Hand-over after visiting a tomato and pepper grower.

They need a ride-on, battery-driven pipe rail trolley for leaf picking. One worker stands on it between two crop rows and picks at changing heights. Today the pickers stoop or use steps.

**Use**
- Carries 150 kg: worker, knife and crate.
- Platform at least 800 x 400 mm. Height from 200 mm or less to 550 mm or more above the path, in steps of 175 mm or less. It changes a few times a shift; one person does it, with no pull above 250 N.
- A handrail at least 750 mm above the platform, good for a 500 N lurch at a top corner.
- At least 0.8 m/s, adjustable, hands free for picking. It stops and stays put when the worker stops commanding it. Rows fall up to 1 in 100.
- An 8-hour shift per charge, moving up to half the time. 24 V and 250 W, to suit their chargers and spares.

**Site**
- Heating pipes 51 mm in diameter at 425 mm centres, up to 60 °C, joined by a bend at the path end. The pipe ends lie on the concrete path.
- Between rows it is pushed by hand over the path, also with a flat battery.
- The aisle is 1,000 mm clear. Length at most 1,650 mm, mass at most 240 kg empty.
- Warm, damp air, leaf sap and dropped leaves.
- Some sister sites have 550 mm centres. Shared parts would help.

**Business**
- 150 a year, works cost at most €3,500.
- The maker is a steel fabrication shop. There is no money for moulds or large press dies, and anything over 20 kg needs the one hoist.

## Design

**What the rider does to it**

I size everything for 1,500 N on the platform and 500 N at a top corner of the handrail. The worst place to stand is right behind the rail, at the front end. At the mass limit the loaded trolley is 390 kg, or 3.8 kN on the pipes. With the rider at one edge, I estimate up to 2 kN at one end of an axle.

**Where 66 kg of battery goes**

Eight hours with half of it moving takes 4 h x 13 A plus 8 h x 0.8 A for the controls, 58 Ah. Two 12 V, 110 Ah lead-acid batteries in series cover that. Lithium would be lighter, but the mass limit allows lead and the cost aim favours it.

The cases are 220 mm tall. A platform that sinks to 160 mm has no room for them underneath, so they stand in a housing behind it, their middle 76 mm ahead of the rear axle. Their weight gives the driven rollers grip.

**Raising the platform without moving it along**

Parallel swinging arms are simple, but 610 mm arms would carry the platform 265 mm lengthwise over this lift. Either the trolley would then pass 1,650 mm, or the raised platform would overhang the castors. One scissor with 610 mm between end pivots lifts it straight up by 460 mm.

An electric lift would add an actuator and its control for a few moves per shift, so the cost aim rules it out. The scissor is set by hand at 160, 313, 467 and 620 mm.

The sinking deck must not shear a finger, which takes 25 mm. Beside the deck there are about 27 mm, except at the front rollers, a weak spot named below. A 930 mm deck would pass the housing with only 4 mm, so it is 907 mm long and leaves 27 mm there too. The front rail's feet pass the nose with 31 mm; with a chassis 30 mm shorter they would have 1 mm.

The deck assembly and half the scissor make 357 N to lift. A 1,600 N gas spring pushes on a 60 mm crank with a lever of about 54 mm. At the top it lifts 1,600 x 53.5 / 344 = 249 N, which leaves 108 N for the hand. At the bottom about 212 N is left if the spring's force stays constant, and less in practice because it rises as the spring shortens.

**Arms, tracks and the latch**

The arms are 10 mm S355 plate, 55 mm deep, with end pivots set 22 mm off the bar so that the bars lie level when folded. Their free ends carry 30.4 mm rollers on sealed needle bearings, in channels milled to 31 mm.

With the deck up, the rider stands 423 mm ahead of the upper rollers. Rider and lurch give 1,500 x 0.423 + 500 x 0.855 = 1.06 kN m. If one upper channel took it all, that is 1,060,000 / 4,930 = 215 MPa. S235 would have almost nothing left, so the channels are S355. The upper ones get no entry gate for the rollers, which keeps their flanges whole. Not in that sum is the local bending of the 4.5 mm flange, on which one roller can press with (1,500 x 0.767 + 500 x 0.855) / 0.344 = 4.6 kN. On the lower channels' flanges, which are as thin, the lurch has a lever of 1.359 m and makes it 5.3 kN. Both must be worked out before release, and may call for thicker flanges. One outer arm alone would see 5,300 x 172 / 4,800 = 190 MPa.

A notched plate under the deck drops over a 42CrMo4 bar between the inner arms. The lowest latched setting loads it most: 1,857 N x 577 / 169 = 6.3 kN. A 40 x 40 x 3 front beam takes this at about 90 MPa. The 20 mm bar sees 6,300 x 202 / 4 / 785 = 405 MPa, so the parts list must call for it quenched and tempered, with a yield of 750 MPa. The hooks are undercut by 2.9 mm, so the deck must be lifted before the latch lets go. Fingers pull its pad up through a slot; a foot can only push it shut. At 160 mm the deck rests on rubber buffers.

**A deck that carries one heel**

The tread plate is 3 mm aluminium with an embossed five-bar pattern. Flat-bar bearers, 30 x 10, cross the 256 mm between the channels: 1,500 x 256 / 4 / 500 = 192 MPa in S355. Their top seams are dressed flush for the plate, which costs labour. Only 14.5 mm is free between the folded arms and the plate, too little for a tube. Further forward, two 8 mm stringers run beside the latch; the longer one sees 1,500 x 535 / 4 / 1,045 = 192 MPa.

The start pedal is sunk flush in a tray at the front right corner, so a crate can bridge it and the hands stay free.

**Running on pipes that end in a bend**

Flanges inside the pipes would hit the end bend, so all four rollers guide from outside. The front treads are 114 mm long and also reach pipes at 550 mm centres once their welded middle flange is left off. Steel hubs keep the bearings' press fit on hot pipes.

Rubber path wheels, 200 mm, share the rear axle, and two swivel castors carry the front. The pipe ends lift these off the path by 4 mm.

**Drive**

Rolling drag, taken as 2%, and the 1% slope need 3,826 x 0.03 = 115 N, or 6.1 N m at the 106 mm rollers. The 250 W motor gives 0.85 N m at 2,800 rpm. A 12:1 planetary gearbox and a 15 to 21 tooth chain turn this into about 12.2 N m at 85% efficiency, at 167 rpm and 0.92 m/s.

The chain runs outside the right pipe, clear of the end bend. A spring brake holds the trolley, and its hand release latches open, so that it can be pushed along the pipes without power.

**Handrails**

If one leg of the front rail took the whole lurch, 26.9 x 3.2 pipe would see 500 x 829 / 1,266 = 327 MPa, a margin of 1.09 to S355's yield where 1.5 is usual. The front rail is therefore 33.7 x 3.2 pipe, at 500 x 829 / 2,139 = 194 MPa. Each leg is welded to a turned foot that a nut draws tight in its socket, so there is no bolt hole at the root. The foot's shank is 28 mm thick with an 11 mm bore and sees 500 x 832 / 2,104 = 198 MPa; at 24 mm it would see 321 MPa. The low rear rail is 26.9 x 2.3 pipe and is bolted into its sockets.

**Made without moulds or large dies**

At 150 a year, laser-cut and folded sheet, sawn tube and turned bar need no dedicated tooling. The tread bars are embossed one by one with small punch tools. The chassis is mainly 3 and 4 mm S235, welded and coated. The housing's cover is folded stainless and the lid aluminium. Batteries, gear motor, chain, gas spring, wheels, castors, controller and switches are bought.

**Cables, assembly and service**

The control cable leaves the housing and follows the scissor, with a slack loop at each pivot. It then passes under the deck and up inside the left rail leg to the control box. The emergency stop there opens the contactor and closes the brake.

Each weldment is coated before bought parts other than weld nuts go in. Gear motor, axles and castors come first. The scissor is built into the deck frame, hoisted in through gates in the lower channels and pinned. Gas spring, latch, rail, deck plate, electrics, batteries and cover follow. The chassis, the rear axle with its wheels at about 20 kg, and each 33 kg battery need the hoist too.

Two thumb screws free the cover. With the latch out, the deck can be lifted past its top setting until the gas spring is slack and can be removed.

**Check against the brief**

- Payload 150 kg: bearers, stringers, arms and front beam hold by the sums above, the lock bar only if tempered. The channels' flanges aren't shown to hold yet. A proof load on the whole trolley and a full-load heel at the corners of the deck's windows are to be tested.
- Platform 907 x 464 mm, 160 to 620 mm high, steps of 153 mm: met.
- Pull of 250 N: about 212 N by calculation, but each kilogram of guard rail adds 10 N, which a stronger gas spring must take up; friction is to be tested.
- Rail 849 mm above the deck: met. 500 N lurch: the pipe holds by calculation, at 194 of 355 MPa, a margin of 1.8; the clamped foot and its weld are to be tested. Sideways the lurch tips the trolley: missed until it has the catches named below.
- Speed 0.92 m/s, turned down by a knob: met. 24 V, 250 W: met; do your chargers suit sealed lead-acid batteries and the 16 A socket?
- Pipes of 51 mm at 425 mm centres: the rollers fit; the castors are a weak spot, named below. Grip on hot, wet pipes, stopping and holding on the slope, and pushing over the path: to be tested. A flat battery doesn't hold the path wheels, which turn free of the drive.
- Eight-hour shift: met on paper, 58 of 110 Ah.
- Length 1,512 mm over castors and rear bolts: met. Width 771 mm, or 908 mm with both castors swung out: met.
- Mass about 214 kg, added up piece by piece. This is under 240 kg, but the changes named below must fit into the 26 kg that are left; weigh the first one.
- 550 mm centres: partly missed. The front rollers carry over, but the chain and its sprocket take the place that the right driven roller would need. So does the plate that carries the motor. Would you pay for a second drive axle and motor plate for those sites? Their chain would run inside the pipes, and has yet to be shown to clear the end bend.
- Damp air and leaf sap: to be tested, above all on the electrics, because their housing is vented.
- Cost: not costed; parts and shop hours must be priced against the €3,500 before release. The hand-set lift, lead batteries and absence of moulds and large dies serve it.

Some weak spots remain. The sides are open, and at the top setting the rear rail stands only 433 mm above the deck. The deck needs guard rails along its sides and rear, 750 mm high and with a gate, and a gas spring recalculated for their weight. Sideways stability with a rider leaning out needs a test. A 500 N lurch sideways, 1.4 m above the pipes, tips with 700 N m; with the rider over one pipe only 2,099 x 0.2125 = 446 N m resist. The trolley needs catches under the pipes, to be worked out around the pipe supports; they must swing clear at the pipe ends, which lie on the path. They pull a pipe up with (700 - 446) / 0.425 = 598 N, so check on site that the supports hold the pipes down that firmly. On the path nothing brakes the wheels, and on the pipes a castor that swings fully inward touches the pipe with its foot guard. Both castors must be of a kind that locks wheel and swivel; whether their pedals swing past the front rollers is still open. Low in the well the deck's skirts sink past the middle flanges of the front rollers with only 6 to 9 mm, which can shear a finger; a guard there has yet to be worked out. Under the sinking deck the channels close to 4 mm and the arms fold together, so screens must keep hands out.

You won't find these changes in the model that follows yet. It can't be released without the guard rails and their gas spring, the catches, the locking castors, the finger guards at the front rollers and the screens under the deck.

design.py (build123d, millimetres) builds the pieces and their assembly, and ends with product, the parts list, where each made piece names the folder of its shop programs. Its other words: bodies: what moves as one, the first standing still; joins: how the copies of a body hold; joints: a tree, each at 0 in the pose drawn; holds_by: the pair that keeps a setting, or hand, or load; stops: copies that meet at the end of a range; loops: pins that close a linkage; couples: gears, screws, belts and cables; followers: pushed along until they touch; rolls: how it runs on the floor; springs: their two ends; cables: drawn only; order: each copy with the way it comes from, and how far; show: about six seconds of the product at work; along: threaded on before the wire is fixed; carries: the load of its use; yearly: how many are made in a year; spec: the ratings, loads, sizes and flows of such a product; drives: what moves each axis; tools: tool points with their payload. Part 1 of 4:

FILE: design.py
"""Pipe rail trolley for leaf picking: 24 V travel drive, one hand-set scissor. The origin is on the floor under the rear face; the castors are at -x."""
import math

from build123d import *
from build123d.topology.shape_core import SkipClean

SIDES = (-1, 1)  # left, right
UP = (Align.CENTER, Align.CENTER, Align.MIN)
DOWN = (Align.CENTER, Align.CENTER, Align.MAX)
SHEET, PLATE, THICK = 3, 4, 8  # steel stock; every bend has one thickness of inner radius
LEAD = 0.5  # lead-in chamfer

# Chassis
LENGTH, HALF_WIDTH, WELL = 1392, 380, 260  # the deck sinks into the well with 28 to spare on each side, 27 at the housing and 31 at the nose, more than a finger's 25
SKIRT_Z, CREASE_Z, TOP_Z = 68, 150, 207
SHOULDER_Y = HALF_WIDTH - (TOP_Z - CREASE_Z)
INSIDE_Y, INSIDE_Z = HALF_WIDTH - SHEET, TOP_Z - SHEET
SLOPE_INSIDE = HALF_WIDTH + CREASE_Z - SHEET * math.sqrt(2)  # y + z on the slope's inner face
SETBACK = 2 * SHEET * math.tan(math.radians(22.5))  # from a crease to the end of its radius
ARCH_R, ARCH_Y, ARCH_ANGLE = 107, 319, 136
NOSE_CUT = ((-1260, 121), (-1308, CREASE_Z - SETBACK))
NOSE_LIP_X, NOSE_LIP = -1320, 11
YOKE, YOKE_WALL, YOKE_Z, YOKE_TOP_Y = 50, 3, 97, 247
YOKE_X = YOKE / 2 - LENGTH
YOKE_Y = YOKE_TOP_Y + YOKE / math.sqrt(2) - (INSIDE_Z - YOKE_Z)
STRUT_L = (INSIDE_Z - YOKE_Z) * math.sqrt(2)
STRUT_UNDER = YOKE_TOP_Y + YOKE * math.sqrt(2) - INSIDE_Z  # y - z on a strut's lower face
TUBE_R = 4  # corner of square tube
CASTOR_X, CASTOR_Y, CASTOR_H, CASTOR_D, CASTOR_TRAIL, CASTOR_PLATE = -1360, 342, 155, 125, 40, 12
HOUSING_L, HOUSING_Y = 357, 249
HANGING_HOLE = (-1217, 276, 12)  # the chassis hangs by these to be coated
WEB_Y, WEB_NOTCH = 254, 66  # the motor web and the chain lie outside the right pipe, clear of the rail's end bend
TRAY_Y, TRAY_WALL = 239.5, 58
TRAY_SCREWS = ((-60, 244), (-115, 244))
STRIP_X, STRIP_L, STRIP_Z, STRIP_H = -45, 160, 214, 42  # the tapped strips inside the tray's walls
WELD_NUTS = {6: (11, 5), 8: (14, 6.5), 10: (17, 8)}  # DIN 929: across flats, height
GROMMET_HOLE, GLAND, CONTROL_CABLE, LOOP_R = 20, 12, 6, 27

# Axles. The rollers ride on 51 mm heating pipe at 425 mm centres. All four guide from outside, so that their flanges pass beside the rail's end bend.
GAUGE, WIDE_GAUGE, PIPE, SIDE_PLAY = 425, 550, 51, 4  # without their welded flanges the idlers fit the wide gauge too
REAR_X, REAR_Z, FRONT_X, FRONT_Z = -109, 100, -1147, 92
HUB_COLLAR, OUTER_FLANGE, FLANGE_TAPER, FLANGE_H, OUTER_FLANGE_D = 8, 10, 3, 12, 136
PIPE_SHOULDER = math.sqrt(FLANGE_H * (PIPE - FLANGE_H))  # half the pipe's width at a flange's rim
TREAD_Y = round(GAUGE / 2 - PIPE_SHOULDER - SIDE_PLAY + FLANGE_TAPER)
TREAD_L = math.floor((WIDE_GAUGE + PIPE) / 2 + SIDE_PLAY) - TREAD_Y
ROLLER_Y, ROLLER_L = TREAD_Y - HUB_COLLAR, HUB_COLLAR + TREAD_L + OUTER_FLANGE
DRIVE_D, IDLER_D, ROLLER_BORE = 106, 90, 40  # a pipe's end that lies on the path lifts the path wheels and castors by 4
DRIVE_TREAD_L = 50
DRIVE_Y, DRIVE_L = GAUGE - TREAD_Y - DRIVE_TREAD_L, DRIVE_TREAD_L + OUTER_FLANGE
IDLER_WALL, HUB_SEAT, HUB_PRESS, HUB_SPIGOT = 5, 81, 0.08, 12  # an idler is a steel tube with two pressed hubs
GUIDE_Y, GUIDE_D, GUIDE_BORE = (GAUGE + PIPE) / 2, IDLER_D + 2 * FLANGE_H, IDLER_D + 0.4  # the flange that guides an idler
AXLE_D, JOURNAL, BEARING_D, BEARING_W, AXLE_BOLT, AXLE_TAP = 30, 25, 47, 12, 10, 26  # bearing 6005-2RS
AXLE_SHIM, AXLE_SHIM_W, AXLE_SHIM_SLOT, AXLE_SHIM_BACK = 3, 50, 13, 21  # a shim of 1 to 6 at each skirt takes up what the welded chassis strays
AXLE_END_Y, BEARING_Y = INSIDE_Y - AXLE_SHIM, ROLLER_Y + ROLLER_L - BEARING_W
SEAT_PRESS, JOURNAL_PLAY = 0.015, 0.02  # the outer rings turn and are pressed in, N7; the inner rings slide on
BEARING_SEAT = BEARING_D - SEAT_PRESS
SEAT_L = BEARING_W + 0.5  # the outer bearing is pressed flush, and a roller that comes out long can't squeeze its balls
DRIVE_TUBE_D, DRIVE_TUBE_WALL, DRIVE_SEAT, DRIVE_PLAY = 60.3, 8, 55, 0.07  # one turned tube carries both bearings, and the rollers and the sprocket on H8/f7 seats
WHEEL_D, WHEEL_W, WHEEL_RIM, WHEEL_HUB, WHEEL_Y, SPOKES = 200, 50, 152, 48, 321, 6
SPACER_D, SPACER_BORE = 32, 25.2
SPACERS = {"inner": WHEEL_Y - BEARING_Y - BEARING_W, "hub": WHEEL_HUB - 2 * BEARING_W, "outer": AXLE_END_Y - WHEEL_Y - WHEEL_HUB}
CIRCLIPS = {12: (11.5, 1.0), 20: (15, 1.5), 25: (23.9, 1.2), 55: (52, 2.0)}  # groove diameter and ring thickness: DIN 471, on 20 mm DIN 6799
GROOVE_PLAY = 0.1

# Travel drive: 2800 rpm / 12 x 15 / 21 = 167 rpm, 0.92 m/s on the 106 mm tread
PITCH, CHAIN_ROLLER, CHAIN_LINKS, MOTOR_TEETH, AXLE_TEETH, TOOTH_W = 12.7, 8.51, 42, 15, 21, 7.2  # ISO 606 08B-1
CHAIN_C, CHAIN_Y, CHAIN_RISE = 151.9, WEB_Y + 25, 13
MOTOR_X, MOTOR_Z = REAR_X - CHAIN_C * math.cos(math.radians(CHAIN_RISE)), REAR_Z + CHAIN_C * math.sin(math.radians(CHAIN_RISE))
MOTOR_FLANGE, MOTOR_FLANGE_T, MOTOR_HOLES, MOTOR_PILOT, MOTOR_SHAFT, MOTOR_SHAFT_L, MOTOR_L, MOTOR_GLAND, CHAIN_TAKE_UP = 120, 10, 74, 50, 20, 50, 275, 12, 8
BRAKE_AT, BRAKE_DIP, BRAKE_THROW, BRAKE_PIN, BRAKE_BOSS, BRAKE_REACH = 255, 15, 10, 8, 58, 140  # the brake's hand release reaches into the well
BRAKE_WINDOW = (-10, 108, 36, 20)  # y, z, width, height
GUARD_T, GUARD_TILT, GUARD_XS, GUARD_Y, GUARD_ZS, GUARD_LIP = 1.5, 4.5, (-226, 59), 310, (-56, 78), 40  # from the rear axle, along and across its rising floor
GUARD_HOLES = ((-212, -32), (-84, -28))
KEY_W, KEY_L, KEY_DEPTH, KEY_AT, SPROCKET_L, MOTOR_HUB, AXLE_HUB = 6, 20, 3.5, 35, 28, 45, 70  # one key for all hubs: the drive tube's wall takes no deeper seat
KEY_RISE, SET_SCREW_Z = KEY_W - KEY_DEPTH, 14

# Scissor. An arm's pivots are cranked off its bar, so that the bars lie level when it is folded.
HEIGHT, LOWEST, SETTINGS = 620, 160, 4
TREAD = 3  # aluminium deck and lid
TRACK_H, TRACK_W, TRACK_T, TRACK_Y = 40, 30, 5, 158  # channel
WAY_X, WAY_L, WAY_H, WAY_DEPTH, WAY_R, RUNNER_PLAY = -900, 480, 31, 22, 8, 0.6  # the runners' way is milled to size between its flanges
LOW_Z, HIGH_Z, PIVOT_X, ARM = 93, HEIGHT - TREAD - TRACK_H / 2, -473, 610
ARM_H, ARM_T, ARM_END_R, ARM_BAR, INNER_Y, OUTER_Y = 55, 10, 18, 266, 96, 108
ARM_LOBE = ((175, -ARM_H / 2), (200, -39), (245, -39), (290, -17))
CRANK = (LOWEST - HEIGHT + HIGH_Z - LOW_Z) / 2
REACH = math.sqrt(ARM ** 2 / 4 - CRANK ** 2)
ARM_ANGLE = math.degrees(math.asin((HIGH_Z - LOW_Z) / ARM) - math.asin(2 * CRANK / ARM))
SPAN = math.sqrt(ARM ** 2 - (HIGH_Z - LOW_Z) ** 2)
CENTRE_X, CENTRE_Z, SLIDER_X = PIVOT_X - SPAN / 2, (LOW_Z + HIGH_Z) / 2, PIVOT_X - SPAN
PIN, PIN_PLAY, PIN_L, PIN_BOLT, PIN_TAP, BUSH_D, BOSS_D = 20, 0.04, 65, 8, 16, 23, 29
LOWER_BOSS_BORE = PIN + 0.2  # no reamer reaches the lower bosses in the chassis: they are bored before welding, with room for its pull
CROSS_D, CROSS_WALL = 30, 3
FLAG_L, FLAG_W, FLAG_HOLES = 64, 32, 46
STUB, NEEDLE_D, NEEDLE_RACE, NEEDLE_W, NEEDLE_INSET, NEEDLE_PRESS = 12, 24, 16, 14, 0.5, 0.035  # needle bearing NA4901-2RS, its outer ring 13 wide
STUB_SHOULDER_Y, STUB_END_Y, RUNNER_D, RUNNER_L, RUNNER_LIP, SHIM_D, SHIM_T = 133, 152, WAY_H - RUNNER_PLAY, 17, 21, 18, 1
RUNNER_Y, RUNNER_SEAT, RUNNER_SEAT_L = STUB_SHOULDER_Y + NEEDLE_W - RUNNER_L, NEEDLE_D - NEEDLE_PRESS, NEEDLE_W - NEEDLE_INSET
STUB_CLIP_Y = STUB_SHOULDER_Y + NEEDLE_W + SHIM_T
GATE_X, GATE_L, GATE_R = -1115, 34, 5  # where the runners enter the lower tracks; the upper ones carry the deck's overhang, and their flanges stay whole
BUFFER_XS, BUFFER_H = (-433, -1230), 2 * CRANK - TRACK_H
CLIP_SPOTS, CLIP_N, CLIP_REACH, CLIP_HIGH = (-200, -70), -8, 13, CONTROL_CABLE / 2 + 2
LEAN = math.degrees(math.atan2(HIGH_Z - LOW_Z, SPAN))  # of the line through an arm's pivots
CARRIER_Y, CARRIER_L, CARRIER_W, CARRIER_SPOTS, CARRIER_N = 26, 185, 24, (105, 170), 5  # it takes the control cable up the outer arms

# Counterbalance: a gas spring in the well pushes on a crank of the inner arms. Of the deck's 357 N it leaves 108 in the hand at the top and at most 212 at the bottom
GAS_FORCE, GAS_L, GAS_STROKE, GAS_ROD, GAS_TUBE, GAS_BODY = 1600, 298, 80, 14, 28, 151  # 14/28 with eyes
GAS_PIN, GAS_EYE, GAS_EYE_T, GAS_END, GAS_FORK, GAS_SCREW_L = 10, 20, 12, 32, 13, 30
GAS_CRANK, GAS_CRANK_ANGLE, CRANK_RING, GAS_LUG_R = 60, 126, 21, 12  # the angle holds with the deck down
ANCHOR_X, ANCHOR_Z, BRIDGE_W, BRIDGE_LAP = -742, 94, 50, 22
BRIDGE_Z = LOW_Z - TRACK_H / 2 - THICK  # under the tracks: without its latch the scissor rises over it until the gas spring is slack, to be pinned or taken out
EYE_X, EYE_Z = PIVOT_X + GAS_CRANK * math.cos(math.radians(GAS_CRANK_ANGLE - ARM_ANGLE)), LOW_Z + GAS_CRANK * math.sin(math.radians(GAS_CRANK_ANGLE - ARM_ANGLE))
GAS_SLOPE = math.degrees(math.atan2(EYE_Z - ANCHOR_Z, EYE_X - ANCHOR_X))

# Height latch: a notched plate that drops over the lock bar between the inner arms
LOCK_AT, LOCK_D, LATCH_X, LATCH_PIN, LATCH_LIFT, OVERTRAVEL, END_PLAY, CUT_PLAY = 278, 20, -1215, 12, 20, 4.5, 3, 0.4
HOOK, HOOK_LAND = 45, 4  # a hook wraps so many degrees past centre: it is undercut by 2.9
PAD_X, PAD_L, PAD_W, PAD_Z = -1120, 80, 26, 600  # fingers pull the release pad up through a slot in the deck; a foot can only push it shut
HAND_SLOT = (PAD_X, -36, PAD_L + 10, 40)  # x, y, length, width
LATCH_OUTLINE = ((-1232, 584), (-1232, 612), (-1195, 612), (-1060, 607), (-797.5, 596), (-797.5, 519), (-1075, 519), (-1141, 542), (-1190, 542))
LATCH_SPRING_X, LATCH_SPRING_L, LATCH_SPRING_FREE, POCKET_W, TONGUE_W, TONGUE_H = -1178, 30, 41, 22, 6, 8  # with the latch's weight it closes it with 4.5 N m
LATCH_SPRING_Z = HEIGHT - TREAD - LATCH_SPRING_L
LATCH_WINDOW = ((-1106, 554), (-1074, 530), (-1036, 530))
SLOT_Z, SLOT_X, LUG_Y = 531, -1000, 5
LATCH_ACCESS = 20  # the latch's screw and its key pass the left stringer

# Deck
DECK_L, DECK_Y, DECK_REAR_X, DECK_SKIRT, FRONT_SKIRT, FRONT_LIP_Y, SKIRT_R = 907, 232, -384, 51, 43, 179, 6
DECK_FRONT_X = DECK_REAR_X - DECK_L
NOTCH_R, NOTCH_Z, WINDOW_R = 45, 561, 4
BEAM_W, BEAM_WALL, BEAM_Y, FRONT_BEAM_W, FRONT_BEAM_X, OUTRIGGER_XS = 30, 3, DECK_Y - 2 * TREAD, 40, -1266, (-680, -960)  # deck frame
REAR_BEAM_X = DECK_REAR_X - BEAM_W / 2
BEARER_XS, BEARER_L, BEARER_W, BEARER_T = (-440, -580, -695), 2 * (TRACK_Y - TRACK_W), 30, 10  # between the tracks, clear of the outer tube, the gas spring and the folded arms
BEARER_Z = HEIGHT - TREAD - BEARER_T
STRINGER_DEPTHS, STRINGER_GAP = ((-1085, 28), (-820, 28), (-770, 18)), 1  # x and depth: a stringer clears the lock bar, and its tail the inner tube and the cable
RIVET, RIVET_HOLE, BEAM_RIVET_YS, OUTRIGGER_RIVET_Y = 4.8, 4.9, (-160, -60, 60, 160), 200
BAR_L, BAR_W, BAR_H, BAR_PITCH, BAR_SHORT, CELL = 50, 6.4, 1.2, 11, 14, 39
BAR_MARGIN, BAR_BEND_MARGIN, BAR_ROW = 3.5, 13, 28
JUNCTION_AT, JUNCTION_HOLES, TRACK_CABLE_X = (-1160, -96), 44, -1217
LATCH_STUD = (LATCH_SPRING_X, 0)  # its nut centres the latch spring
DECK_CLIP_XS, DECK_CABLE_Y, CABLE_DIP = (-638, -870), -88, 10  # the cable dips under the bearers
UNDER_DECK = [(JUNCTION_AT[0], JUNCTION_AT[1] + s * JUNCTION_HOLES / 2) for s in SIDES] + [(x, DECK_CABLE_Y + CLIP_REACH) for x in DECK_CLIP_XS]

# Pedal: a treadle of a boot's width, sunk in a tray in the front right corner. The deck is its rim, and carries a crate or a foot that lies across it
PEDAL_TRAY_X, PEDAL_TRAY_L, PEDAL_TRAY_W = FRONT_BEAM_X + FRONT_BEAM_W / 2, 109, TRACK_Y - TRACK_W - LUG_Y - THICK
PEDAL_Y, PEDAL_FLOOR, PEDAL_TRAY_END = TRACK_Y - TRACK_W - PEDAL_TRAY_W / 2, HIGH_Z - TRACK_H / 2, PEDAL_TRAY_X + PEDAL_TRAY_L
PEDAL_WINDOW = (PEDAL_TRAY_X + PEDAL_TRAY_L / 2, PEDAL_Y, PEDAL_TRAY_L, PEDAL_TRAY_W - 2 * PLATE)
TREADLE_T, TREADLE_X, TREADLE_L, TREADLE_GAP, TREADLE_DIP = 3, -1139, 104, 1, 4  # its front lip lands on the tray, and keeps the foot's weight off the switch
TREADLE_W = PEDAL_TRAY_W - 2 * (PLATE + TREADLE_GAP)
TREADLE_SHOULDER = PLATE + 2 * TREADLE_GAP  # its screws' heads stand as far off the tray as its ears do, so they can't clamp it
EAR_L, EAR_H, TREADLE_PIVOT_X, TREADLE_STOP_X, TREADLE_PIN, KEY_HOLE = 60, 33, -1149, -1188, 6, 12
SPRING_D, SPRING_WIRE, SPRING_FREE, SPRING_L = 14, 1.6, 58, HEIGHT - TREADLE_T - PEDAL_FLOOR  # the pedal switches at 80 N on its front edge
SPRING_SEATS = [(-1215, PEDAL_Y + s * 28) for s in SIDES]
PEDAL_AT, PEDAL_Z, PEDAL_D, PEDAL_L, PEDAL_STROKE = (-1222, PEDAL_Y), 610, 19, 48, 4.3  # the switch is set between two nuts

# Handrails: the short one is 3/4 inch pipe, 27.3 at its largest, bolted in bored sockets; the tall one is 1 inch pipe with a 3.2 wall, welded to two turned feet that nuts draw tight in theirs.
TALL_D, TALL_R, FRONT_SOCKET_D = 33.7, 95, 40
RAIL_D, RAIL_R, RAIL_HOLE = 26.9, 75, 7
TALL_Y, TALL_TOP, TALL_WALL, SHORT_Y, SHORT_TOP, SHORT_WALL = 202, 1452, 3.2, 210, 1040, 2.3
SOCKET_D, SOCKET_BORE, SOCKET_EDGE, SOCKET_HOLE, REAR_SOCKET_L = 33.7, 27.6, 13, 6.6, 76
TALL_X, SHORT_X = -1290, PLATE + SOCKET_D / 2
SHANK_D, SHANK_PLAY, SHANK_L, COLLAR_T, SPIGOT_D, SPIGOT_L, SHANK_BORE = 28, 0.2, 42, 3, 26.5, 40, 11  # a foot of the tall rail
STUD_D, STUD_PITCH, STUD_L, RELIEF_D, RELIEF_L, STUD_NUT = 24, 1.5, 19, 21.7, 3, (36, 12)  # its thread, and its nut's flats and height
FRONT_SOCKET_L, WELD_ROOM = TRACK_H + 2 * TREAD, 4.5
FRONT_SOCKET_Z, DECK_NOTCH_X = HEIGHT - FRONT_SOCKET_L, TALL_X + FRONT_SOCKET_D / 2 + WELD_ROOM
RAIL_CABLE_Z, RAIL_CABLE_HOLE = 1258, 12
CROSSBAR_Z, CROSSBAR_H, CROSSBAR_T, TAB_L, TAB_W, BOX_TILT, BOX_UP, BOX_SCREWS = 1306, 28, 5, 85, 150, 45, 52, (36, 64)
CROSSBAR_TOP = -2 * CROSSBAR_T * math.tan(math.radians(45 - BOX_TILT / 2))  # from the crease of its tab
CROSSBAR_SCREW_Y, TIE_YS, TIE_UP, TIE_HOLE, TIE_W, TIE_T = 80, (-145, -45), 7, 4.5, 2.5, 1
BOX_W, BOX_L, BOX_H, BOX_LID, BOX_WALL, LID_SCREWS = 80, 160, 60, 15, 3, (66, 146)
STOP_AT, KNOBS_AT, TOGGLE_AT = (-14, -42), ((19, -14), (-19, 4)), (16, 26)  # the knobs set the speed and switch on
GLAND_HOLE = 20
STOP_D, STOP_L, STOP_STROKE, POT_D, TOGGLE_D = 22, 40, 5, 10, 12
PANEL_NUTS = {10: (0.75, 13, 2.5), 12: (0.75, 14, 3), 19: (1, 22, 3), 22: (1, 27, 6), 52: (2, 58, 6)}  # pitch, across flats, height

# Housing
PANEL_Z, PANEL_SCREW_Y, PANEL_SCREW_Z, WINDOW_Y, WINDOW_W, WINDOW_Z, WINDOW_H = 165, 202, 180, -171, 66, 306, 194
GUSSET = ((0, 212), (-135, 212), (-135, 265), (-30, 600), (0, 600))
HOOD_T, HOOD_FLANGE, HOOD_CORNER, HOOD_SCREW_X, HOOD_SCREW_Z, LID_LIP, LIP_Y = 1.5, 26, 12, -17, 226, 54, 188
CLINCH_HOLE = 8.75  # for an M6 clinch nut
LID_RIVETS = [(x, s * 234) for x in (-30, -326) for s in SIDES] + [(15 - HOUSING_L, s * 80) for s in SIDES]
JOIST_X, JOIST_W, JOIST_H = -178, 50, 35  # the lid is stepped on
JOIST_RIVETS = [(JOIST_X, s * LID_RIVETS[1][1]) for s in SIDES]
BATTERY, BATTERY_X, BATTERY_GAP, BATTERY_PLAY, POST_AT, POST_H = (330, 175, 220), -185, 9, 0.5, (135, -50), 12  # the largest case of its size
BATTERY_SIDE = BATTERY[1] + BATTERY_GAP / 2 + BATTERY_PLAY
ROD_Y, ROD_XS, ROD_L = TRAY_Y - SHEET - THICK - BATTERY_SIDE, (-45, -325), 255
CLAMP_L, CLAMP_W, CLAMP_H = BATTERY[0] + 2 * (BATTERY_PLAY + SHEET), 70, 22
CLAMP_X, CLAMP_Z, LINK_FUSE_X = sum(ROD_XS) / 2, TOP_Z + BATTERY[2], -110
MOUNT_Y, MOUNT_X, MOUNT_L, MOUNT_H, MOUNT_WING, FOOT_L, FOOT_W = ROD_Y - BATTERY_SIDE - PLATE, -22, 322, 243, 84, 190, 66
FOOT_SCREWS = [(x, MOUNT_Y - 51) for x in (-90, -185)]
SOCKET_Z, GAUGE_Z, METER_D, INLET_D, INLET_SCREWS = 265, 372, 52, 44, 44
UNITS = {"fuse": (-322, 398), "isolator": (-300, 292), "contactor": (-222, 286), "controller": (-205, 402), "branch": (-104, 402), "diode": (-170, 346), "resistor": (-255, 349)}
FEET = {"fuse": (0, 35), "isolator": (0, 36), "contactor": (0, 40), "controller": (72, 0), "branch": (0, 33), "diode": (30, 0), "resistor": (21, 0)}  # half the distance between a unit's two screws
UNIT_FOOT, BOARD_AT, CAP_HINGE = 4, (-135, 290), (42, 17)
BOARD_L, BOARD_W, BOARD_T, BOARD_HOLES, STANDOFF, PLUG_H = 90, 70, 1.6, (80, 60), 10, 9
BOARD_PLUGS = {"J1": (-30, 20), "J2": (4, -26), "J3": (-30, 6), "J4": (4, 26), "J5": (30, 12), "J6": (30, -16), "J7": (-30, -20)}
MOTOR_CABLE_Y = -195
TRAY_GROMMETS, BULKHEAD_GLAND = ((MOTOR_X, MOTOR_CABLE_Y), (-325, -195)), (-88, 95)
DECK_RIVETS = [(x, y) for x in (REAR_BEAM_X, FRONT_BEAM_X) for y in BEAM_RIVET_YS] + [(x, s * OUTRIGGER_RIVET_Y) for x in OUTRIGGER_XS for s in SIDES]


def across(x, y, z, side=1, turn=0):
    """A place on the given side whose z points outward and whose x is turned up from +x."""
    return Plane((x, side * y, z), (math.cos(math.radians(turn)), 0, math.sin(math.radians(turn))), (0, side, 0)).location


def side_view(y):
    """Sketch plane with x to the right and z up; it extrudes toward -y."""
    return Plane.XZ.offset(-y)


def on_arm(along, off, inner=True, angle=ARM_ANGLE):
    """x and z of a point given along and across an arm's bar, from the centre pivot."""
    c, s = math.cos(math.radians(angle)), math.sin(math.radians(angle))
    x, z = PIVOT_X - REACH * c + CRANK * s, LOW_Z + REACH * s + CRANK * c
    return x + (-1 if inner else 1) * (along * c - off * s), z + along * s + off * c


def lock_bar_at(height):
    """Where the lock bar lies under the deck at that setting, as seen with the deck raised."""
    angle = math.degrees(math.asin((HIGH_Z - LOW_Z + height - HEIGHT) / ARM) - math.asin(2 * CRANK / ARM))
    x, z = on_arm(LOCK_AT, 0, angle=angle)
    return Vector(x, z + HEIGHT - height)


GUARD = Pos(REAR_X, 0, REAR_Z) * Rot(0, GUARD_TILT, 0)
CARRIER = across(PIVOT_X, CARRIER_Y, HIGH_Z, -1, 180 + LEAN)
GUARD_SCREWS = [tuple((GUARD * Pos(x, 0, z)).position)[::2] for x, z in GUARD_HOLES]
LOCK_X, LOCK_Z = on_arm(LOCK_AT, 0)
RELEASE = math.degrees(LATCH_LIFT / (LOCK_X - LATCH_X))
UNHOOK = -math.degrees(OVERTRAVEL / (LOCK_Z - LOW_Z))  # the arms' turn from the top setting until the bar meets the slot's end


def folded(points, t):
    """Section of a strip whose outer face runs through the points, bending to the left."""
    with BuildSketch() as section:
        with BuildLine():
            FilletPolyline(*points, radius=2 * t)
            offset(amount=t, side=Side.LEFT)
        make_face()
    return section.sketch


def flange(corner, outward, along, length, height, t):
    """A bend and its leg. corner: where the two outer faces would meet, at the start of the bend line; the leg points along x outward."""
    plane = Plane(corner, outward, along)
    with BuildPart() as piece:
        with BuildSketch(plane):
            with Locations((-2 * t, 2 * t)):
                Circle(2 * t)
                Circle(t, mode=Mode.SUBTRACT)
                Rectangle(2 * t, 2 * t, align=(Align.MIN, Align.MAX), mode=Mode.INTERSECT)
            with Locations((0, 2 * t)):
                Rectangle(t, height - 2 * t, align=(Align.MAX, Align.MIN))
        extrude(amount=length)
    return piece.part


def turned(points):
    """A solid of revolution about z from its half section (radius, z)."""
    with BuildPart() as piece:
        with BuildSketch(Plane.XZ):
            Polygon(*points, align=None)
        revolve(axis=Axis.Z)
    return piece.part


def ring(outer, bore, length, lead=LEAD):
    with BuildPart() as piece:
        Cylinder(outer / 2, length, align=UP)
        Cylinder(bore / 2, length, align=UP, mode=Mode.SUBTRACT)
        if lead:
            chamfer(piece.edges().filter_by(GeomType.CIRCLE), lead)
    return piece.part


def box_tube(w, h, wall, length):
    """Rectangular tube along y about its middle, w along x and h along z."""
    with BuildPart() as tube:
        with BuildSketch(Plane.XZ):
            RectangleRounded(w, h, TUBE_R)
            RectangleRounded(w - 2 * wall, h - 2 * wall, TUBE_R - wall, mode=Mode.SUBTRACT)
        extrude(amount=length / 2, both=True)
    return tube.part


def tapped_end(d, depth):
    """A blind thread below z = 0 with its countersink and the tap drill's run-out."""
    core = {8: 6.8, 10: 8.5}[d] / 2
    return turned(((0, 0), (d / 2 + 0.3, 0), (d / 2, -0.3), (d / 2, -depth), (core, -depth), (core, -depth - 5), (0, -depth - 5 - core * math.tan(math.radians(20)))))


def groove(d, z):
    """The circlip groove of a shaft d, from z upward."""
    return ring(d + 2, CIRCLIPS[d][0], CIRCLIPS[d][1] + GROOVE_PLAY, 0).moved(Pos(0, 0, z))


def touch(point, centre, r, side):
    """Where a line from the point touches a round end."""
    away = Vector(*point) - Vector(*centre)
    spot = Vector(*centre) + away.normalized().rotate(Axis.Z, side * math.degrees(math.acos(r / away.length))) * r
    return spot.X, spot.Y


def keyseat(d, z):
    """The seat of a key on the +x side of a shaft d."""
    with BuildPart() as seat:
        with BuildSketch(Plane.YZ.offset(d / 2 - KEY_DEPTH)):
            with Locations((0, z)):
                SlotOverall(KEY_L, KEY_W, rotation=90)
        extrude(amount=KEY_W)
    return seat.part


def keyway_reach(d):
    return d / 2 + KEY_RISE + 0.3


def keyway(d, length):
    """The keyway through a hub whose bore is d."""
    with BuildPart() as way:
        Box(keyway_reach(d), KEY_W, 3 * length, align=(Align.MIN, Align.CENTER, Align.CENTER))
    return way.part


# ---- Chassis

def make_side_beam(side=1):
    slope = Plane((0, HALF_WIDTH, CREASE_Z), (-1, 0, 0), (0, 1, 1))  # x forward, y up the slope
    slope_l, clear = (TOP_Z - CREASE_Z) * math.sqrt(2), ARCH_R + 1
    low, high = CREASE_Z - SETBACK, TOP_Z - (SETBACK + SHEET) / math.sqrt(2)
    foot, crown = math.sqrt(clear ** 2 - (CREASE_Z - REAR_Z) ** 2), math.sqrt(clear ** 2 - (high - REAR_Z) ** 2)
    with BuildPart() as beam:
        with BuildSketch(Plane.YZ):
            add(folded(((HALF_WIDTH, SKIRT_Z), (HALF_WIDTH, CREASE_Z), (SHOULDER_Y, TOP_Z), (WELL, TOP_Z)), SHEET))
        extrude(amount=-LENGTH)
        with Locations((0, WELL, TOP_Z)):  # under the hood the top reaches the battery tray
            Box(HOUSING_L, WELL - TRAY_Y + 0.6, SHEET, align=(Align.MAX, Align.MAX, Align.MAX))
        with Locations((YOKE_X, WELL, TOP_Z)):  # at the nose it closes the yoke's strut
            Box(YOKE, WELL - YOKE_TOP_Y, SHEET, align=(Align.CENTER, Align.MAX, Align.MAX))
        with BuildSketch(Plane.YZ):  # the lower bend stops at the wheel arch and at the castor
            Polygon((HALF_WIDTH + 1, low), (HALF_WIDTH - 2 * SHEET, low), (HALF_WIDTH + 1, low + 2 * SHEET + 1), align=None)
        crease = extrude(amount=REAR_X - foot - 1, mode=Mode.SUBTRACT)
        with Locations((NOSE_CUT[1][0], 0, 0)):
            add(crease, mode=Mode.SUBTRACT)
        with BuildSketch(slope):  # opening over the path wheel
            rise = (REAR_Z - CREASE_Z) * math.sqrt(2) + SHEET
            with BuildLine():
                sides = [[(-REAR_X + s * math.sqrt(clear ** 2 - (v - rise) ** 2 / 2), v) for v in (SETBACK, 24, 45, 63, slope_l - SETBACK)] for s in SIDES]
                for points in sides:
                    ThreePointArc(*points[:3])
                    ThreePointArc(*points[2:])
                Line(sides[0][0], sides[1][0])
                Line(sides[0][-1], sides[1][-1])
            make_face()
            Polygon((-NOSE_CUT[1][0], SETBACK), (LENGTH, SETBACK), (LENGTH, NOSE_LIP), (-NOSE_LIP_X, NOSE_LIP), align=None)
        extrude(amount=-SHEET, mode=Mode.SUBTRACT)
        with Locations((REAR_X, ARCH_Y - 1, TOP_Z)):
            Box(2 * crown, 12, 12, align=(Align.CENTER, Align.MIN, Align.MAX), mode=Mode.SUBTRACT)
        with Locations((*HANGING_HOLE[:2], TOP_Z)):
            Cylinder(HANGING_HOLE[2] / 2, SHEET, align=DOWN, mode=Mode.SUBTRACT)
        with BuildSketch(side_view(HALF_WIDTH)):  # the skirt rises over the wheel
            with Locations((REAR_X, REAR_Z)):
                Circle(ARCH_R)
            with Locations((REAR_X, low)):
                Rectangle(3 * ARCH_R, ARCH_R, align=(Align.CENTER, Align.MIN), mode=Mode.INTERSECT)
        extrude(amount=SHEET)
        with BuildSketch(side_view(HALF_WIDTH)):
            Polygon((-LENGTH, SKIRT_Z), (NOSE_CUT[0][0], SKIRT_Z), *NOSE_CUT, (-LENGTH, low), align=None)
            with Locations((REAR_X, REAR_Z), (FRONT_X, FRONT_Z)):
                Circle(AXLE_BOLT / 2 + 0.25)
        extrude(amount=SHEET, mode=Mode.SUBTRACT)
        if side < 0:
            mirror(about=Plane.XZ, mode=Mode.REPLACE)
    return beam.part


def make_arch_strip():
    with BuildPart() as strip:
        with BuildSketch(Plane.XZ):
            with BuildLine():
                CenterArc((0, 0), ARCH_R, 90 - ARCH_ANGLE / 2, ARCH_ANGLE)
                offset(amount=SHEET, side=Side.LEFT)
            make_face()
        extrude(amount=(INSIDE_Y - ARCH_Y) / 2, both=True)
    return strip.part


def cross_plate(holes):
    """A plate that fills the section between the two side beams."""
    half = ((INSIDE_Y, SKIRT_Z), (INSIDE_Y, SLOPE_INSIDE - INSIDE_Y), (SLOPE_INSIDE - INSIDE_Z, INSIDE_Z))
    with BuildPart() as plate:
        with BuildSketch(Plane.YZ) as outline:
            Polygon(*half, *[(-y, z) for y, z in half[::-1]], align=None)
            fillet(outline.vertices().filter_by(lambda v: v.Y > SKIRT_Z + 1), SHEET + 1)
            for y, z, d in holes:
                with Locations((y, z)):
                    Circle(d / 2, mode=Mode.SUBTRACT)
        extrude(amount=PLATE)
    return plate.part


def make_rear_plate():
    return cross_plate([(s * PANEL_SCREW_Y, PANEL_SCREW_Z, 9) for s in SIDES])


def make_bulkhead():
    with BuildPart() as bulkhead:
        add(cross_plate([(*BULKHEAD_GLAND, GLAND + CUT_PLAY)]))
        with BuildSketch(Plane.YZ):
            with Locations(BRAKE_WINDOW[:2]):
                RectangleRounded(*BRAKE_WINDOW[2:], 5)
        extrude(amount=PLATE, mode=Mode.SUBTRACT)
    return bulkhead.part


def make_motor_web():
    with BuildPart() as web:
        with BuildSketch(Plane.XZ):
            with Locations((-PLATE, SKIRT_Z)):
                Rectangle(HOUSING_L - 2 * PLATE, INSIDE_Z - SKIRT_Z, align=(Align.MAX, Align.MIN))
            with Locations((REAR_X, REAR_Z - WEB_NOTCH / 2)):
                SlotCenterToCenter(WEB_NOTCH, WEB_NOTCH, rotation=90, mode=Mode.SUBTRACT)
            with Locations((MOTOR_X, MOTOR_Z)):  # slots take up the chain
                SlotCenterToCenter(CHAIN_TAKE_UP, MOTOR_PILOT + 0.4, mode=Mode.SUBTRACT)
                with GridLocations(MOTOR_HOLES, MOTOR_HOLES, 2, 2):
                    SlotCenterToCenter(CHAIN_TAKE_UP, 6.6, mode=Mode.SUBTRACT)
            with Locations(*GUARD_SCREWS):
                Circle(2, mode=Mode.SUBTRACT)  # M4
        extrude(amount=-PLATE)
    return web.part


def make_motor_nut_plate():
    """It takes the motor's screws, and slides with them."""
    with BuildPart() as plate:
        with BuildSketch():
            RectangleRounded(MOTOR_HOLES + 18, MOTOR_HOLES + 18, 9)
            Circle(MOTOR_PILOT / 2, mode=Mode.SUBTRACT)
            with GridLocations(MOTOR_HOLES, MOTOR_HOLES, 2, 2):
                Circle(3, mode=Mode.SUBTRACT)  # M6
        extrude(amount=THICK)
    return plate.part


def make_battery_tray():
    with BuildPart() as tray:
        with BuildSketch(Plane.YZ):
            add(folded(((-TRAY_Y, TRAY_WALL), (-TRAY_Y, 0), (TRAY_Y, 0), (TRAY_Y, TRAY_WALL)), SHEET))
        extrude(amount=-HOUSING_L)
        with Locations((-HOUSING_L, 0, SHEET)):  # the hood's front stands on the floor
            Box(2 * SHEET, 2 * TRAY_Y, TRAY_WALL, align=(Align.MIN, Align.CENTER, Align.MIN), mode=Mode.SUBTRACT)
        with Locations(*[(-HOUSING_L, s * TRAY_Y, 0) for s in SIDES]):
            Box(4 * SHEET, 4 * SHEET, 4 * SHEET, mode=Mode.SUBTRACT)
        with BuildSketch():
            with Locations(*TRAY_GROMMETS):
                Circle(GROMMET_HOLE / 2)
            with Locations(*[(x, ROD_Y) for x in ROD_XS]):
                Circle(4.5)
            with Locations(*FOOT_SCREWS):
                Circle(3.5)
        extrude(amount=SHEET, mode=Mode.SUBTRACT)
        with BuildSketch(Plane.XZ):
            with Locations(*[(x, z - INSIDE_Z) for x, z in TRAY_SCREWS]):
                Circle(3.5)
        extrude(amount=TRAY_Y, both=True, mode=Mode.SUBTRACT)
    return tray.part


def make_nut_strip():
    """It takes a gusset's screws; the right one also locates the batteries."""
    with BuildPart() as strip:
        with BuildSketch(Plane.XZ):
            with Locations((STRIP_X, STRIP_Z)):
                RectangleRounded(STRIP_L, STRIP_H, 4, align=(Align.MAX, Align.MIN))
            with Locations(*TRAY_SCREWS):
                Circle(3, mode=Mode.SUBTRACT)  # M6
        extrude(amount=THICK / 2, both=True)
    return strip.part


def mitred(length, start, end):
    """Yoke tube along y; each end is cut back toward the top by its angle."""
    with BuildPart() as tube:
        add(box_tube(YOKE, YOKE, YOKE_WALL, length + 2 * YOKE))
        for side, angle in zip(SIDES, (start, end)):
            split(bisect_by=Plane((0, side * length / 2, 0), z_dir=(0, side, math.tan(math.radians(angle)))), keep=Keep.BOTTOM)
    return tube.part


def make_yoke_tube():
    return mitred(2 * YOKE_Y, 22.5, 22.5)


def make_yoke_strut():
    return mitred(STRUT_L, 22.5, 45)


def make_castor_plate():
    top = CASTOR_H + CASTOR_PLATE
    with BuildPart() as plate:
        with BuildSketch():
            with Locations((0, STRUT_UNDER + top - CASTOR_Y)):
                Rectangle(2 * (LENGTH + CASTOR_X), SLOPE_INSIDE - STRUT_UNDER - 2 * top, align=(Align.CENTER, Align.MIN))
            Circle(6, mode=Mode.SUBTRACT)  # M12 for the castor's stem
        extrude(amount=CASTOR_PLATE)
    return plate.part


def make_nose_plate():
    foot = CASTOR_H + CASTOR_PLATE
    with BuildPart() as plate:
        with BuildSketch(Plane.YZ):
            high = INSIDE_Z - foot
            half = (SLOPE_INSIDE - STRUT_UNDER) / 2 - foot - 0.3
            Polygon((-half, 0), (half, 0), (half - high + 1, high - 1), (high - 1 - half, high - 1), align=None)
        extrude(amount=SHEET)
    return plate.part


def track(side, rear, front, gated, holes):
    """Channel that opens inward, with its web's outer face at y = 0; gated: the runners enter through its upper flange."""
    with BuildPart() as channel:
        with BuildSketch(Plane.YZ.offset(front)):
            Rectangle(TRACK_W, TRACK_H, align=(Align.MAX, Align.CENTER))
            with Locations((-TRACK_T, 0)):
                Rectangle(TRACK_W, TRACK_H - 2 * TRACK_T, align=(Align.MAX, Align.CENTER), mode=Mode.SUBTRACT)
        extrude(amount=rear - front)
        if gated:
            with BuildSketch():
                with Locations((GATE_X, -TRACK_T)):
                    RectangleRounded(GATE_L, 2 * TRACK_W, GATE_R, align=(Align.CENTER, Align.MAX))
            extrude(amount=TRACK_H, mode=Mode.SUBTRACT)
        with BuildSketch(side_view(WAY_DEPTH - TRACK_W)):
            with Locations((WAY_X, 0)):
                RectangleRounded(WAY_L, WAY_H, WAY_R)
        extrude(amount=WAY_DEPTH, mode=Mode.SUBTRACT)
        with BuildSketch(Plane.XZ):
            for x, z, d in holes:
                with Locations((x, z)):
                    Circle(d / 2)
        extrude(amount=TRACK_T, mode=Mode.SUBTRACT)
        if side < 0:
            mirror(about=Plane.XZ, mode=Mode.REPLACE)
    return channel.part


PIVOT_HOLES = [(PIVOT_X, 0, PIN + 0.5), *[(PIVOT_X + s * FLAG_HOLES / 2, 0, 5) for s in SIDES]]  # the small ones are M5
LOWER_TRACK = (-HOUSING_L, YOKE - LENGTH, True, [*PIVOT_HOLES, (FRONT_X, FRONT_Z - LOW_Z, AXLE_BOLT + 0.5)])
UPPER_TRACK = {side: (REAR_BEAM_X - BEAM_W / 2, PEDAL_TRAY_X, False, PIVOT_HOLES + holes) for side, holes in (  # the cable leaves on the left; on the right the treadle's screws pass
    (-1, [(TRACK_CABLE_X, 0, GROMMET_HOLE)]), (1, [(x, 0, KEY_HOLE) for x in (TREADLE_PIVOT_X, TREADLE_STOP_X)]))}


def make_lower_track(side=1):
    return track(side, *LOWER_TRACK)


def make_upper_track(side=1):
    return track(side, *UPPER_TRACK[side])


LOWER_BOSS_L, UPPER_BOSS_L = TRACK_Y - TRACK_T - OUTER_Y, TRACK_Y - TRACK_T - OUTER_Y - ARM_T - 2


def make_lower_boss():
    return ring(BOSS_D, LOWER_BOSS_BORE, LOWER_BOSS_L)


def make_upper_boss():
    return ring(BOSS_D, PIN, UPPER_BOSS_L)


def make_spring_bridge():
    with BuildPart() as bridge:
        with BuildSketch():
            Rectangle(BRIDGE_W, 2 * (TRACK_Y - TRACK_W + BRIDGE_LAP))
        extrude(amount=THICK)
    return bridge.part


def make_anchor_lug():
    """The gas spring's pin is at the origin."""
    foot, half = BRIDGE_Z + THICK - ANCHOR_Z, BRIDGE_W / 2 - 6
    with BuildPart() as lug:
        with BuildSketch(Plane.XZ):
            Polygon((-half, foot), (half, foot), touch((half, foot), (0, 0), GAS_LUG_R, 1), touch((-half, foot), (0, 0), GAS_LUG_R, -1), align=None)
            Circle(GAS_LUG_R)
            Circle((GAS_PIN + CUT_PLAY) / 2, mode=Mode.SUBTRACT)
        extrude(amount=THICK / 2, both=True)
    return lug.part


# ---- Axles and rail rollers

def axle(length, first, second, grooves=()):
    """A fixed axle with a journal and an M10 thread at each end."""
    with BuildPart() as shaft:
        Cylinder((JOURNAL - JOURNAL_PLAY) / 2, length, align=UP)
        chamfer(shaft.edges().filter_by(GeomType.CIRCLE), 2 * LEAD)
        with Locations((0, 0, first)):
            Cylinder(AXLE_D / 2, length - first - second, align=UP)
        for z in grooves:
            add(groove(JOURNAL, z), mode=Mode.SUBTRACT)
        with Locations(Pos(0, 0, length), Rot(180, 0, 0)):
            add(tapped_end(AXLE_BOLT, AXLE_TAP), mode=Mode.SUBTRACT)
    return shaft.part


REAR_AXLE = (2 * AXLE_END_Y, AXLE_END_Y - BEARING_Y, AXLE_END_Y - BEARING_Y)
STUB_AXLE = (AXLE_END_Y - TRACK_Y, ROLLER_Y + BEARING_W - TRACK_Y, AXLE_END_Y - BEARING_Y)
STUB_AXLE_GROOVES = (ROLLER_Y - TRACK_Y - CIRCLIPS[JOURNAL][1] - GROOVE_PLAY, ROLLER_Y + ROLLER_L - TRACK_Y)


def make_rear_axle():
    return axle(*REAR_AXLE)


def make_stub_axle():
    return axle(*STUB_AXLE, STUB_AXLE_GROOVES)


def hub_outline(flange_d, width):
    """Radius and z along the flange and the spigot of an idler's hub, from its end face."""
    rim, spigot = flange_d / 2, (HUB_SEAT + HUB_PRESS) / 2
    flank = [(rim, width - FLANGE_TAPER)] if flange_d > IDLER_D else []
    return [(rim - 1, 0), (rim, 1), *flank, (IDLER_D / 2, width), (spigot, width), (spigot, width + HUB_SPIGOT - 2 * LEAD), (spigot - LEAD, width + HUB_SPIGOT)]


def idler_hub(flange_d, width, seat_l):
    with BuildPart() as hub:
        add(turned(((0, 0), *hub_outline(flange_d, width), (0, width + HUB_SPIGOT))))
        Hole(ROLLER_BORE / 2)
        Cylinder(BEARING_SEAT / 2, seat_l, align=UP, mode=Mode.SUBTRACT)
        chamfer(hub.edges().group_by(Axis.Z)[0].sort_by(SortBy.RADIUS)[0], LEAD)
    return hub.part


INNER_HUB, OUTER_HUB = (IDLER_D, HUB_COLLAR, BEARING_W), (OUTER_FLANGE_D, OUTER_FLANGE, SEAT_L)  # the inner one is flush with the tread, and rolls over the end bend


def make_idler_inner_hub():
    return idler_hub(*INNER_HUB)


def make_idler_outer_hub():
    return idler_hub(*OUTER_HUB)


def make_idler_roller():
    with BuildPart() as roller:
        add(ring(IDLER_D, HUB_SEAT, TREAD_L, 0))
        chamfer(roller.edges().filter_by(GeomType.CIRCLE).group_by(SortBy.RADIUS)[0], LEAD)
    return roller.part

GUIDE_OUTLINE = ((GUIDE_BORE / 2 + 1, 0), (GUIDE_D / 2, FLANGE_TAPER), (GUIDE_D / 2, OUTER_FLANGE - 1), (GUIDE_D / 2 - 1, OUTER_FLANGE))


def make_idler_flange():
    """Its flank faces the pipe, at z = 0; it is welded to the roller on its back."""
    with BuildPart() as guide:
        add(turned(((0, 0), *GUIDE_OUTLINE, (0, OUTER_FLANGE))))
        Hole(GUIDE_BORE / 2)
    return guide.part


DRIVE_RIM = DRIVE_D / 2 + FLANGE_H
DRIVE_OUTLINE = ((DRIVE_D / 2 - 1, 0), (DRIVE_D / 2, 1), (DRIVE_D / 2, DRIVE_TREAD_L), (DRIVE_RIM, DRIVE_TREAD_L + FLANGE_TAPER), (DRIVE_RIM, DRIVE_L - 1), (DRIVE_RIM - 1, DRIVE_L))


def make_drive_roller():
    with BuildPart() as roller:
        add(turned(((0, 0), *DRIVE_OUTLINE, (0, DRIVE_L))))
        Hole(DRIVE_SEAT / 2)
        chamfer(roller.edges().filter_by(GeomType.CIRCLE).group_by(SortBy.RADIUS)[0], LEAD)
        add(keyway(DRIVE_SEAT, DRIVE_L), mode=Mode.SUBTRACT)
    return roller.part


DRIVE_TUBE_Y, DRIVE_GROOVE = BEARING_Y + BEARING_W, CIRCLIPS[DRIVE_SEAT][1] + GROOVE_PLAY
DRIVE_KEY_YS = (-DRIVE_Y - DRIVE_L / 2, DRIVE_Y + DRIVE_L / 2, WEB_Y + KEY_AT)  # the rollers, the sprocket
DRIVE_GROOVE_YS = (-DRIVE_Y - DRIVE_L - DRIVE_GROOVE, DRIVE_Y + DRIVE_L, CHAIN_Y - TOOTH_W / 2 - DRIVE_GROOVE)


def make_drive_tube():
    """Its left end is at z = 0."""
    length, bore = 2 * DRIVE_TUBE_Y, DRIVE_TUBE_D - 2 * DRIVE_TUBE_WALL
    with BuildPart() as tube:
        Cylinder((DRIVE_SEAT - DRIVE_PLAY) / 2, length, align=UP)
        with Locations((0, 0, DRIVE_TUBE_Y)):
            Cylinder(DRIVE_TUBE_D / 2, 2 * DRIVE_Y)
        Hole(bore / 2)
        with Locations((0, 0, 0), (0, 0, length - SEAT_L)):
            Cylinder(BEARING_SEAT / 2, SEAT_L, align=UP, mode=Mode.SUBTRACT)
        ends = tube.edges().filter_by(GeomType.CIRCLE).group_by(Axis.Z)
        chamfer(ends[0] + ends[-1], LEAD)
        for y in DRIVE_GROOVE_YS:
            add(groove(DRIVE_SEAT, DRIVE_TUBE_Y + y), mode=Mode.SUBTRACT)
        for y in DRIVE_KEY_YS:
            add(keyseat(DRIVE_SEAT, DRIVE_TUBE_Y + y), mode=Mode.SUBTRACT)
    return tube.part


def make_spacer(which):
    return ring(SPACER_D, SPACER_BORE, SPACERS[which])


def make_chain_guard():
    """The rear axle is its y axis, and its floor lies along x."""
    (front, rear), (low, high), t, back = GUARD_XS, GUARD_ZS, GUARD_T, WEB_Y - GUARD_T
    motor = Vector(-CHAIN_C, 0).rotate(Axis.Z, GUARD_TILT - CHAIN_RISE)
    with BuildPart() as guard:
        with BuildSketch(Plane.YZ.offset(front + 2 * t)):
            add(folded(((back, low + GUARD_LIP), (back, low), (GUARD_Y, low), (GUARD_Y, high)), t))
        extrude(amount=rear - front - 4 * t)
        rise, reach = high - low - 4 * t, GUARD_Y - WEB_Y - PLATE - 2
        for x, way, z in ((front, -1, high - rise), (rear, 1, high)):
            add(flange((x, GUARD_Y, z), (way, 0, 0), (0, 0, -way), rise, reach, t))
        with BuildSketch(side_view(GUARD_Y)):  # it is pushed up over the drive tube
            with Locations((0, high)):
                SlotCenterToCenter(2 * high, WEB_NOTCH - 4, rotation=90)
        extrude(amount=GUARD_Y, mode=Mode.SUBTRACT)
        with BuildSketch(side_view(WEB_Y)):  # room for the motor's flange
            with Locations(motor):
                RectangleRounded(104, MOTOR_FLANGE + 4, 10)
            with Locations(*GUARD_HOLES):
                Circle(2.4)
        extrude(amount=t, mode=Mode.SUBTRACT)
    return guard.part


# ---- Scissor

def arm(lower_edge, holes):
    """A flat arm; its upper end is at +x."""
    end, half = (REACH, CRANK), ARM_H / 2
    tip = [touch((ARM_BAR, -half), end, ARM_END_R, 1), touch((ARM_BAR, half), end, ARM_END_R, -1), (ARM_BAR, half)]
    with BuildPart() as bar:
        with BuildSketch() as outline:
            Polygon(*lower_edge, touch(lower_edge[-1], end, ARM_END_R, 1), *tip[1:], (-ARM_BAR, half), *[(-x, -y) for x, y in tip], align=None)
            with Locations(end, (-REACH, -CRANK)):
                Circle(ARM_END_R)
            fillet(outline.vertices().filter_by(lambda v: abs(v.X) < ARM_BAR + 0.01 or abs(v.X - lower_edge[-1][0]) < 0.01), 25)
            for x, y, d in holes:
                with Locations((x, y)):
                    Circle(d / 2, mode=Mode.SUBTRACT)
        extrude(amount=ARM_T / 2, both=True)
    return bar.part


INNER_HOLES = [(-REACH, -CRANK, BUSH_D), (0, 0, BUSH_D), (REACH, CRANK, PIN), (LOCK_AT, 0, LOCK_D + CUT_PLAY), *[(s, CLIP_N, 5) for s in CLIP_SPOTS]]  # the small ones are M5
OUTER_HOLES = [(REACH, CRANK, BUSH_D), (0, 0, PIN), (-REACH, -CRANK, PIN), *[(s * FLAG_HOLES / 2, 0, 5) for s in SIDES]]


def make_inner_arm():
    return arm(ARM_LOBE, INNER_HOLES)


def make_outer_arm():
    return arm([(ARM_BAR, -ARM_H / 2)], OUTER_HOLES)


def make_inner_tube():
    return ring(CROSS_D, CROSS_D - 2 * CROSS_WALL, 2 * INNER_Y, 0)


def make_outer_tube():
    return ring(CROSS_D, CROSS_D - 2 * CROSS_WALL, 2 * OUTER_Y, 0)


def make_spring_crank():
    """It lies along x from the inner tube's axis, and is hollowed where the outer tube comes down."""
    flank = math.degrees(math.acos((CRANK_RING - GAS_LUG_R) / GAS_CRANK))
    root, tip = Vector(CRANK_RING, 0).rotate(Axis.Z, flank), Vector(GAS_CRANK, 0) + Vector(GAS_LUG_R, 0).rotate(Axis.Z, flank)
    with BuildPart() as crank:
        with BuildSketch(Plane.XZ):
            Polygon((root.X, -root.Y), (tip.X, -tip.Y), (tip.X, tip.Y), (root.X, root.Y), align=None)
            Circle(CRANK_RING)
            Circle((CROSS_D + CUT_PLAY) / 2, mode=Mode.SUBTRACT)
            with Locations((GAS_CRANK, 0)):
                Circle(GAS_LUG_R)
                Circle((GAS_PIN + CUT_PLAY) / 2, mode=Mode.SUBTRACT)
            with Locations(Vector(2 * CRANK, 0).rotate(Axis.Z, 90 - GAS_CRANK_ANGLE)):
                Circle(CROSS_D / 2 + 3, mode=Mode.SUBTRACT)
        extrude(amount=THICK / 2, both=True)
    return crank.part


def make_cable_carrier():
    """It lies along x from the outer tube's axis."""
    with BuildPart() as carrier:
        with BuildSketch() as outline:
            Rectangle(CARRIER_L, CARRIER_W, align=(Align.MIN, Align.CENTER))
            fillet(outline.vertices().group_by(Axis.X)[-1], 8)
            Circle(CROSS_D / 2, mode=Mode.SUBTRACT)
            with Locations(*[(x, CARRIER_N) for x in CARRIER_SPOTS]):
                Circle(2.5, mode=Mode.SUBTRACT)  # M5
        extrude(amount=PLATE)
    return carrier.part


def stub(root_y):
    """A runner's pin, welded into an arm whose inner face is at root_y."""
    with BuildPart() as pin:
        Cylinder((PIN - PIN_PLAY) / 2, STUB_SHOULDER_Y - root_y, align=UP)
        Cylinder((STUB - JOURNAL_PLAY) / 2, STUB_END_Y - root_y, align=UP)
        ends = pin.edges().filter_by(GeomType.CIRCLE).group_by(Axis.Z)
        chamfer(ends[0] + ends[-1], LEAD)
        add(groove(STUB, STUB_CLIP_Y - root_y), mode=Mode.SUBTRACT)
    return pin.part


def make_upper_stub():
    return stub(INNER_Y)


def make_lower_stub():
    return stub(OUTER_Y)


def make_runner():
    with BuildPart() as runner:
        Cylinder(RUNNER_D / 2, RUNNER_L, align=UP)
        with Locations((0, 0, RUNNER_L)):
            CounterBoreHole(RUNNER_LIP / 2, RUNNER_SEAT / 2, RUNNER_SEAT_L)
        ends = runner.edges().filter_by(GeomType.CIRCLE).group_by(Axis.Z)
        chamfer(ends[0] + ends[-1], LEAD)
    return runner.part


def plain_pin(length, tapped):
    with BuildPart() as pin:
        Cylinder((PIN - PIN_PLAY) / 2, length, align=UP)
        chamfer(pin.edges().filter_by(GeomType.CIRCLE), 2 * LEAD)
        with Locations(*[Pos(0, 0, length), Rot(180, 0, 0)][:tapped]):
            add(tapped_end(PIN_BOLT, PIN_TAP), mode=Mode.SUBTRACT)
    return pin.part


CENTRE_SHAFT_L, LOCK_BAR_L = 2 * (OUTER_Y + ARM_T), 2 * (INNER_Y + ARM_T)
LOCK_GROOVES = (ARM_T + CUT_PLAY, LOCK_BAR_L - ARM_T - CUT_PLAY - CIRCLIPS[LOCK_D][1] - GROOVE_PLAY)


def make_centre_shaft():
    return plain_pin(CENTRE_SHAFT_L, 2)


def make_pivot_pin():
    return plain_pin(PIN_L, 1)


def make_lock_bar():
    with BuildPart() as bar:
        add(plain_pin(LOCK_BAR_L, 0))
        for z in LOCK_GROOVES:
            add(groove(LOCK_D, z), mode=Mode.SUBTRACT)
    return bar.part


def make_flag_plate():
    with BuildPart() as flag:
        with BuildSketch() as outline:
            with BuildLine():
                for s in SIDES:
                    ThreePointArc((-FLAG_L / 2 - 4, 0), (0, s * FLAG_W / 2), (FLAG_L / 2 + 4, 0))
            make_face()
            fillet(outline.vertices(), 8)
            Circle(4.5, mode=Mode.SUBTRACT)
            with GridLocations(FLAG_HOLES, 0, 2, 1):
                Circle(2.75, mode=Mode.SUBTRACT)
        extrude(amount=PLATE)
    return flag.part


def make_latch():
    pivot, r = Vector(LATCH_X, HIGH_Z), LOCK_D / 2
    *upper, lowest = [lock_bar_at(HEIGHT - k * (HEIGHT - LOWEST) / (SETTINGS - 1)) - pivot for k in range(SETTINGS)]
    seats = [pivot + bar.rotate(Axis.Z, math.degrees(LATCH_LIFT / bar.X) - RELEASE) for bar in upper]  # where the bar lies in the latch
    end, rear, tip = pivot + lowest.rotate(Axis.Z, -RELEASE), LOCK_X + r + OVERTRAVEL, Vector(-r, 0).rotate(Axis.Z, HOOK)
    roof = [(rear, LOCK_Z + r)]
    for seat in seats:  # the hooks are undercut, so that the latch lets go only when the deck is lifted; a ramp leads on to the next
        lean = math.degrees(math.atan2(seat.Y - pivot.Y, seat.X - pivot.X))
        roof += [tuple(seat + p.rotate(Axis.Z, lean))[:2] for p in (Vector(0, r), tip, tip - Vector(HOOK_LAND, 0))]
    with BuildPart() as latch:
        with BuildSketch(Plane.XZ) as plate:
            Polygon(*LATCH_OUTLINE[::-1], align=None)
            fillet(plate.vertices().group_by(Axis.X)[-1].sort_by(Axis.Y)[0], 20)
            fillet(plate.vertices().filter_by(lambda v: any(math.dist((v.X, v.Y), p) < 0.01 for p in LATCH_OUTLINE)), 5)
            with BuildSketch(mode=Mode.SUBTRACT) as slot:
                Polygon(*roof, (end.X, end.Y + r + END_PLAY), (end.X - 6, end.Y - r - 1.5), (end.X + 10, end.Y - 2 * r), (SLOT_X, SLOT_Z), (rear, SLOT_Z), align=None)
                fillet(slot.vertices().group_by(Axis.X)[-1].sort_by(Axis.Y)[0], 9)
                fillet(slot.vertices().group_by(Axis.X)[-1].sort_by(Axis.Y)[-1], 3)
                with Locations(*seats):
                    Circle(r)
                with Locations(end):
                    Circle(r + END_PLAY)
            with BuildSketch(mode=Mode.SUBTRACT) as window:
                Polygon(*LATCH_WINDOW, align=None)
                fillet(window.vertices(), 3)
            with BuildSketch(mode=Mode.SUBTRACT):  # the closing spring stands over a tongue in a pocket
                with Locations((LATCH_SPRING_X, LATCH_SPRING_Z)):
                    RectangleRounded(POCKET_W, LATCH_SPRING_L, 3, align=(Align.CENTER, Align.MIN))
                    RectangleRounded(TONGUE_W, 2 * TONGUE_H, 2, mode=Mode.SUBTRACT)
            with Locations(pivot):
                Circle((LATCH_PIN + CUT_PLAY) / 2, mode=Mode.SUBTRACT)
        extrude(amount=THICK / 2, both=True)
    return latch.part


def make_release_pad():
    """A ledge on the latch's left face."""
    with BuildPart() as pad:
        with BuildSketch() as outline:
            Rectangle(PAD_L, PAD_W, align=(Align.CENTER, Align.MAX))
            fillet(outline.vertices().group_by(Axis.Y)[0], 10)
        extrude(amount=PLATE)
    return pad.part


def make_latch_spring():
    return ring(SPRING_D, SPRING_D - 2 * SPRING_WIRE, LATCH_SPRING_L, 0)


# ---- Deck

def cross_beam(width):
    with BuildPart() as beam:
        add(box_tube(width, TRACK_H, BEAM_WALL, 2 * BEAM_Y))
        with Locations(*[(0, y, 0) for y in BEAM_RIVET_YS]):
            Cylinder(RIVET_HOLE / 2, TRACK_H, align=UP, mode=Mode.SUBTRACT)
    return beam.part


def make_deck_beam():
    return cross_beam(BEAM_W)


def make_front_beam():
    """It takes the latch's thrust; the rail sockets are let into it and welded all round."""
    with BuildPart() as beam:
        add(cross_beam(FRONT_BEAM_W))
        with Locations(*[(TALL_X - FRONT_BEAM_X, s * TALL_Y) for s in SIDES]):
            Hole(FRONT_SOCKET_D / 2)
    return beam.part
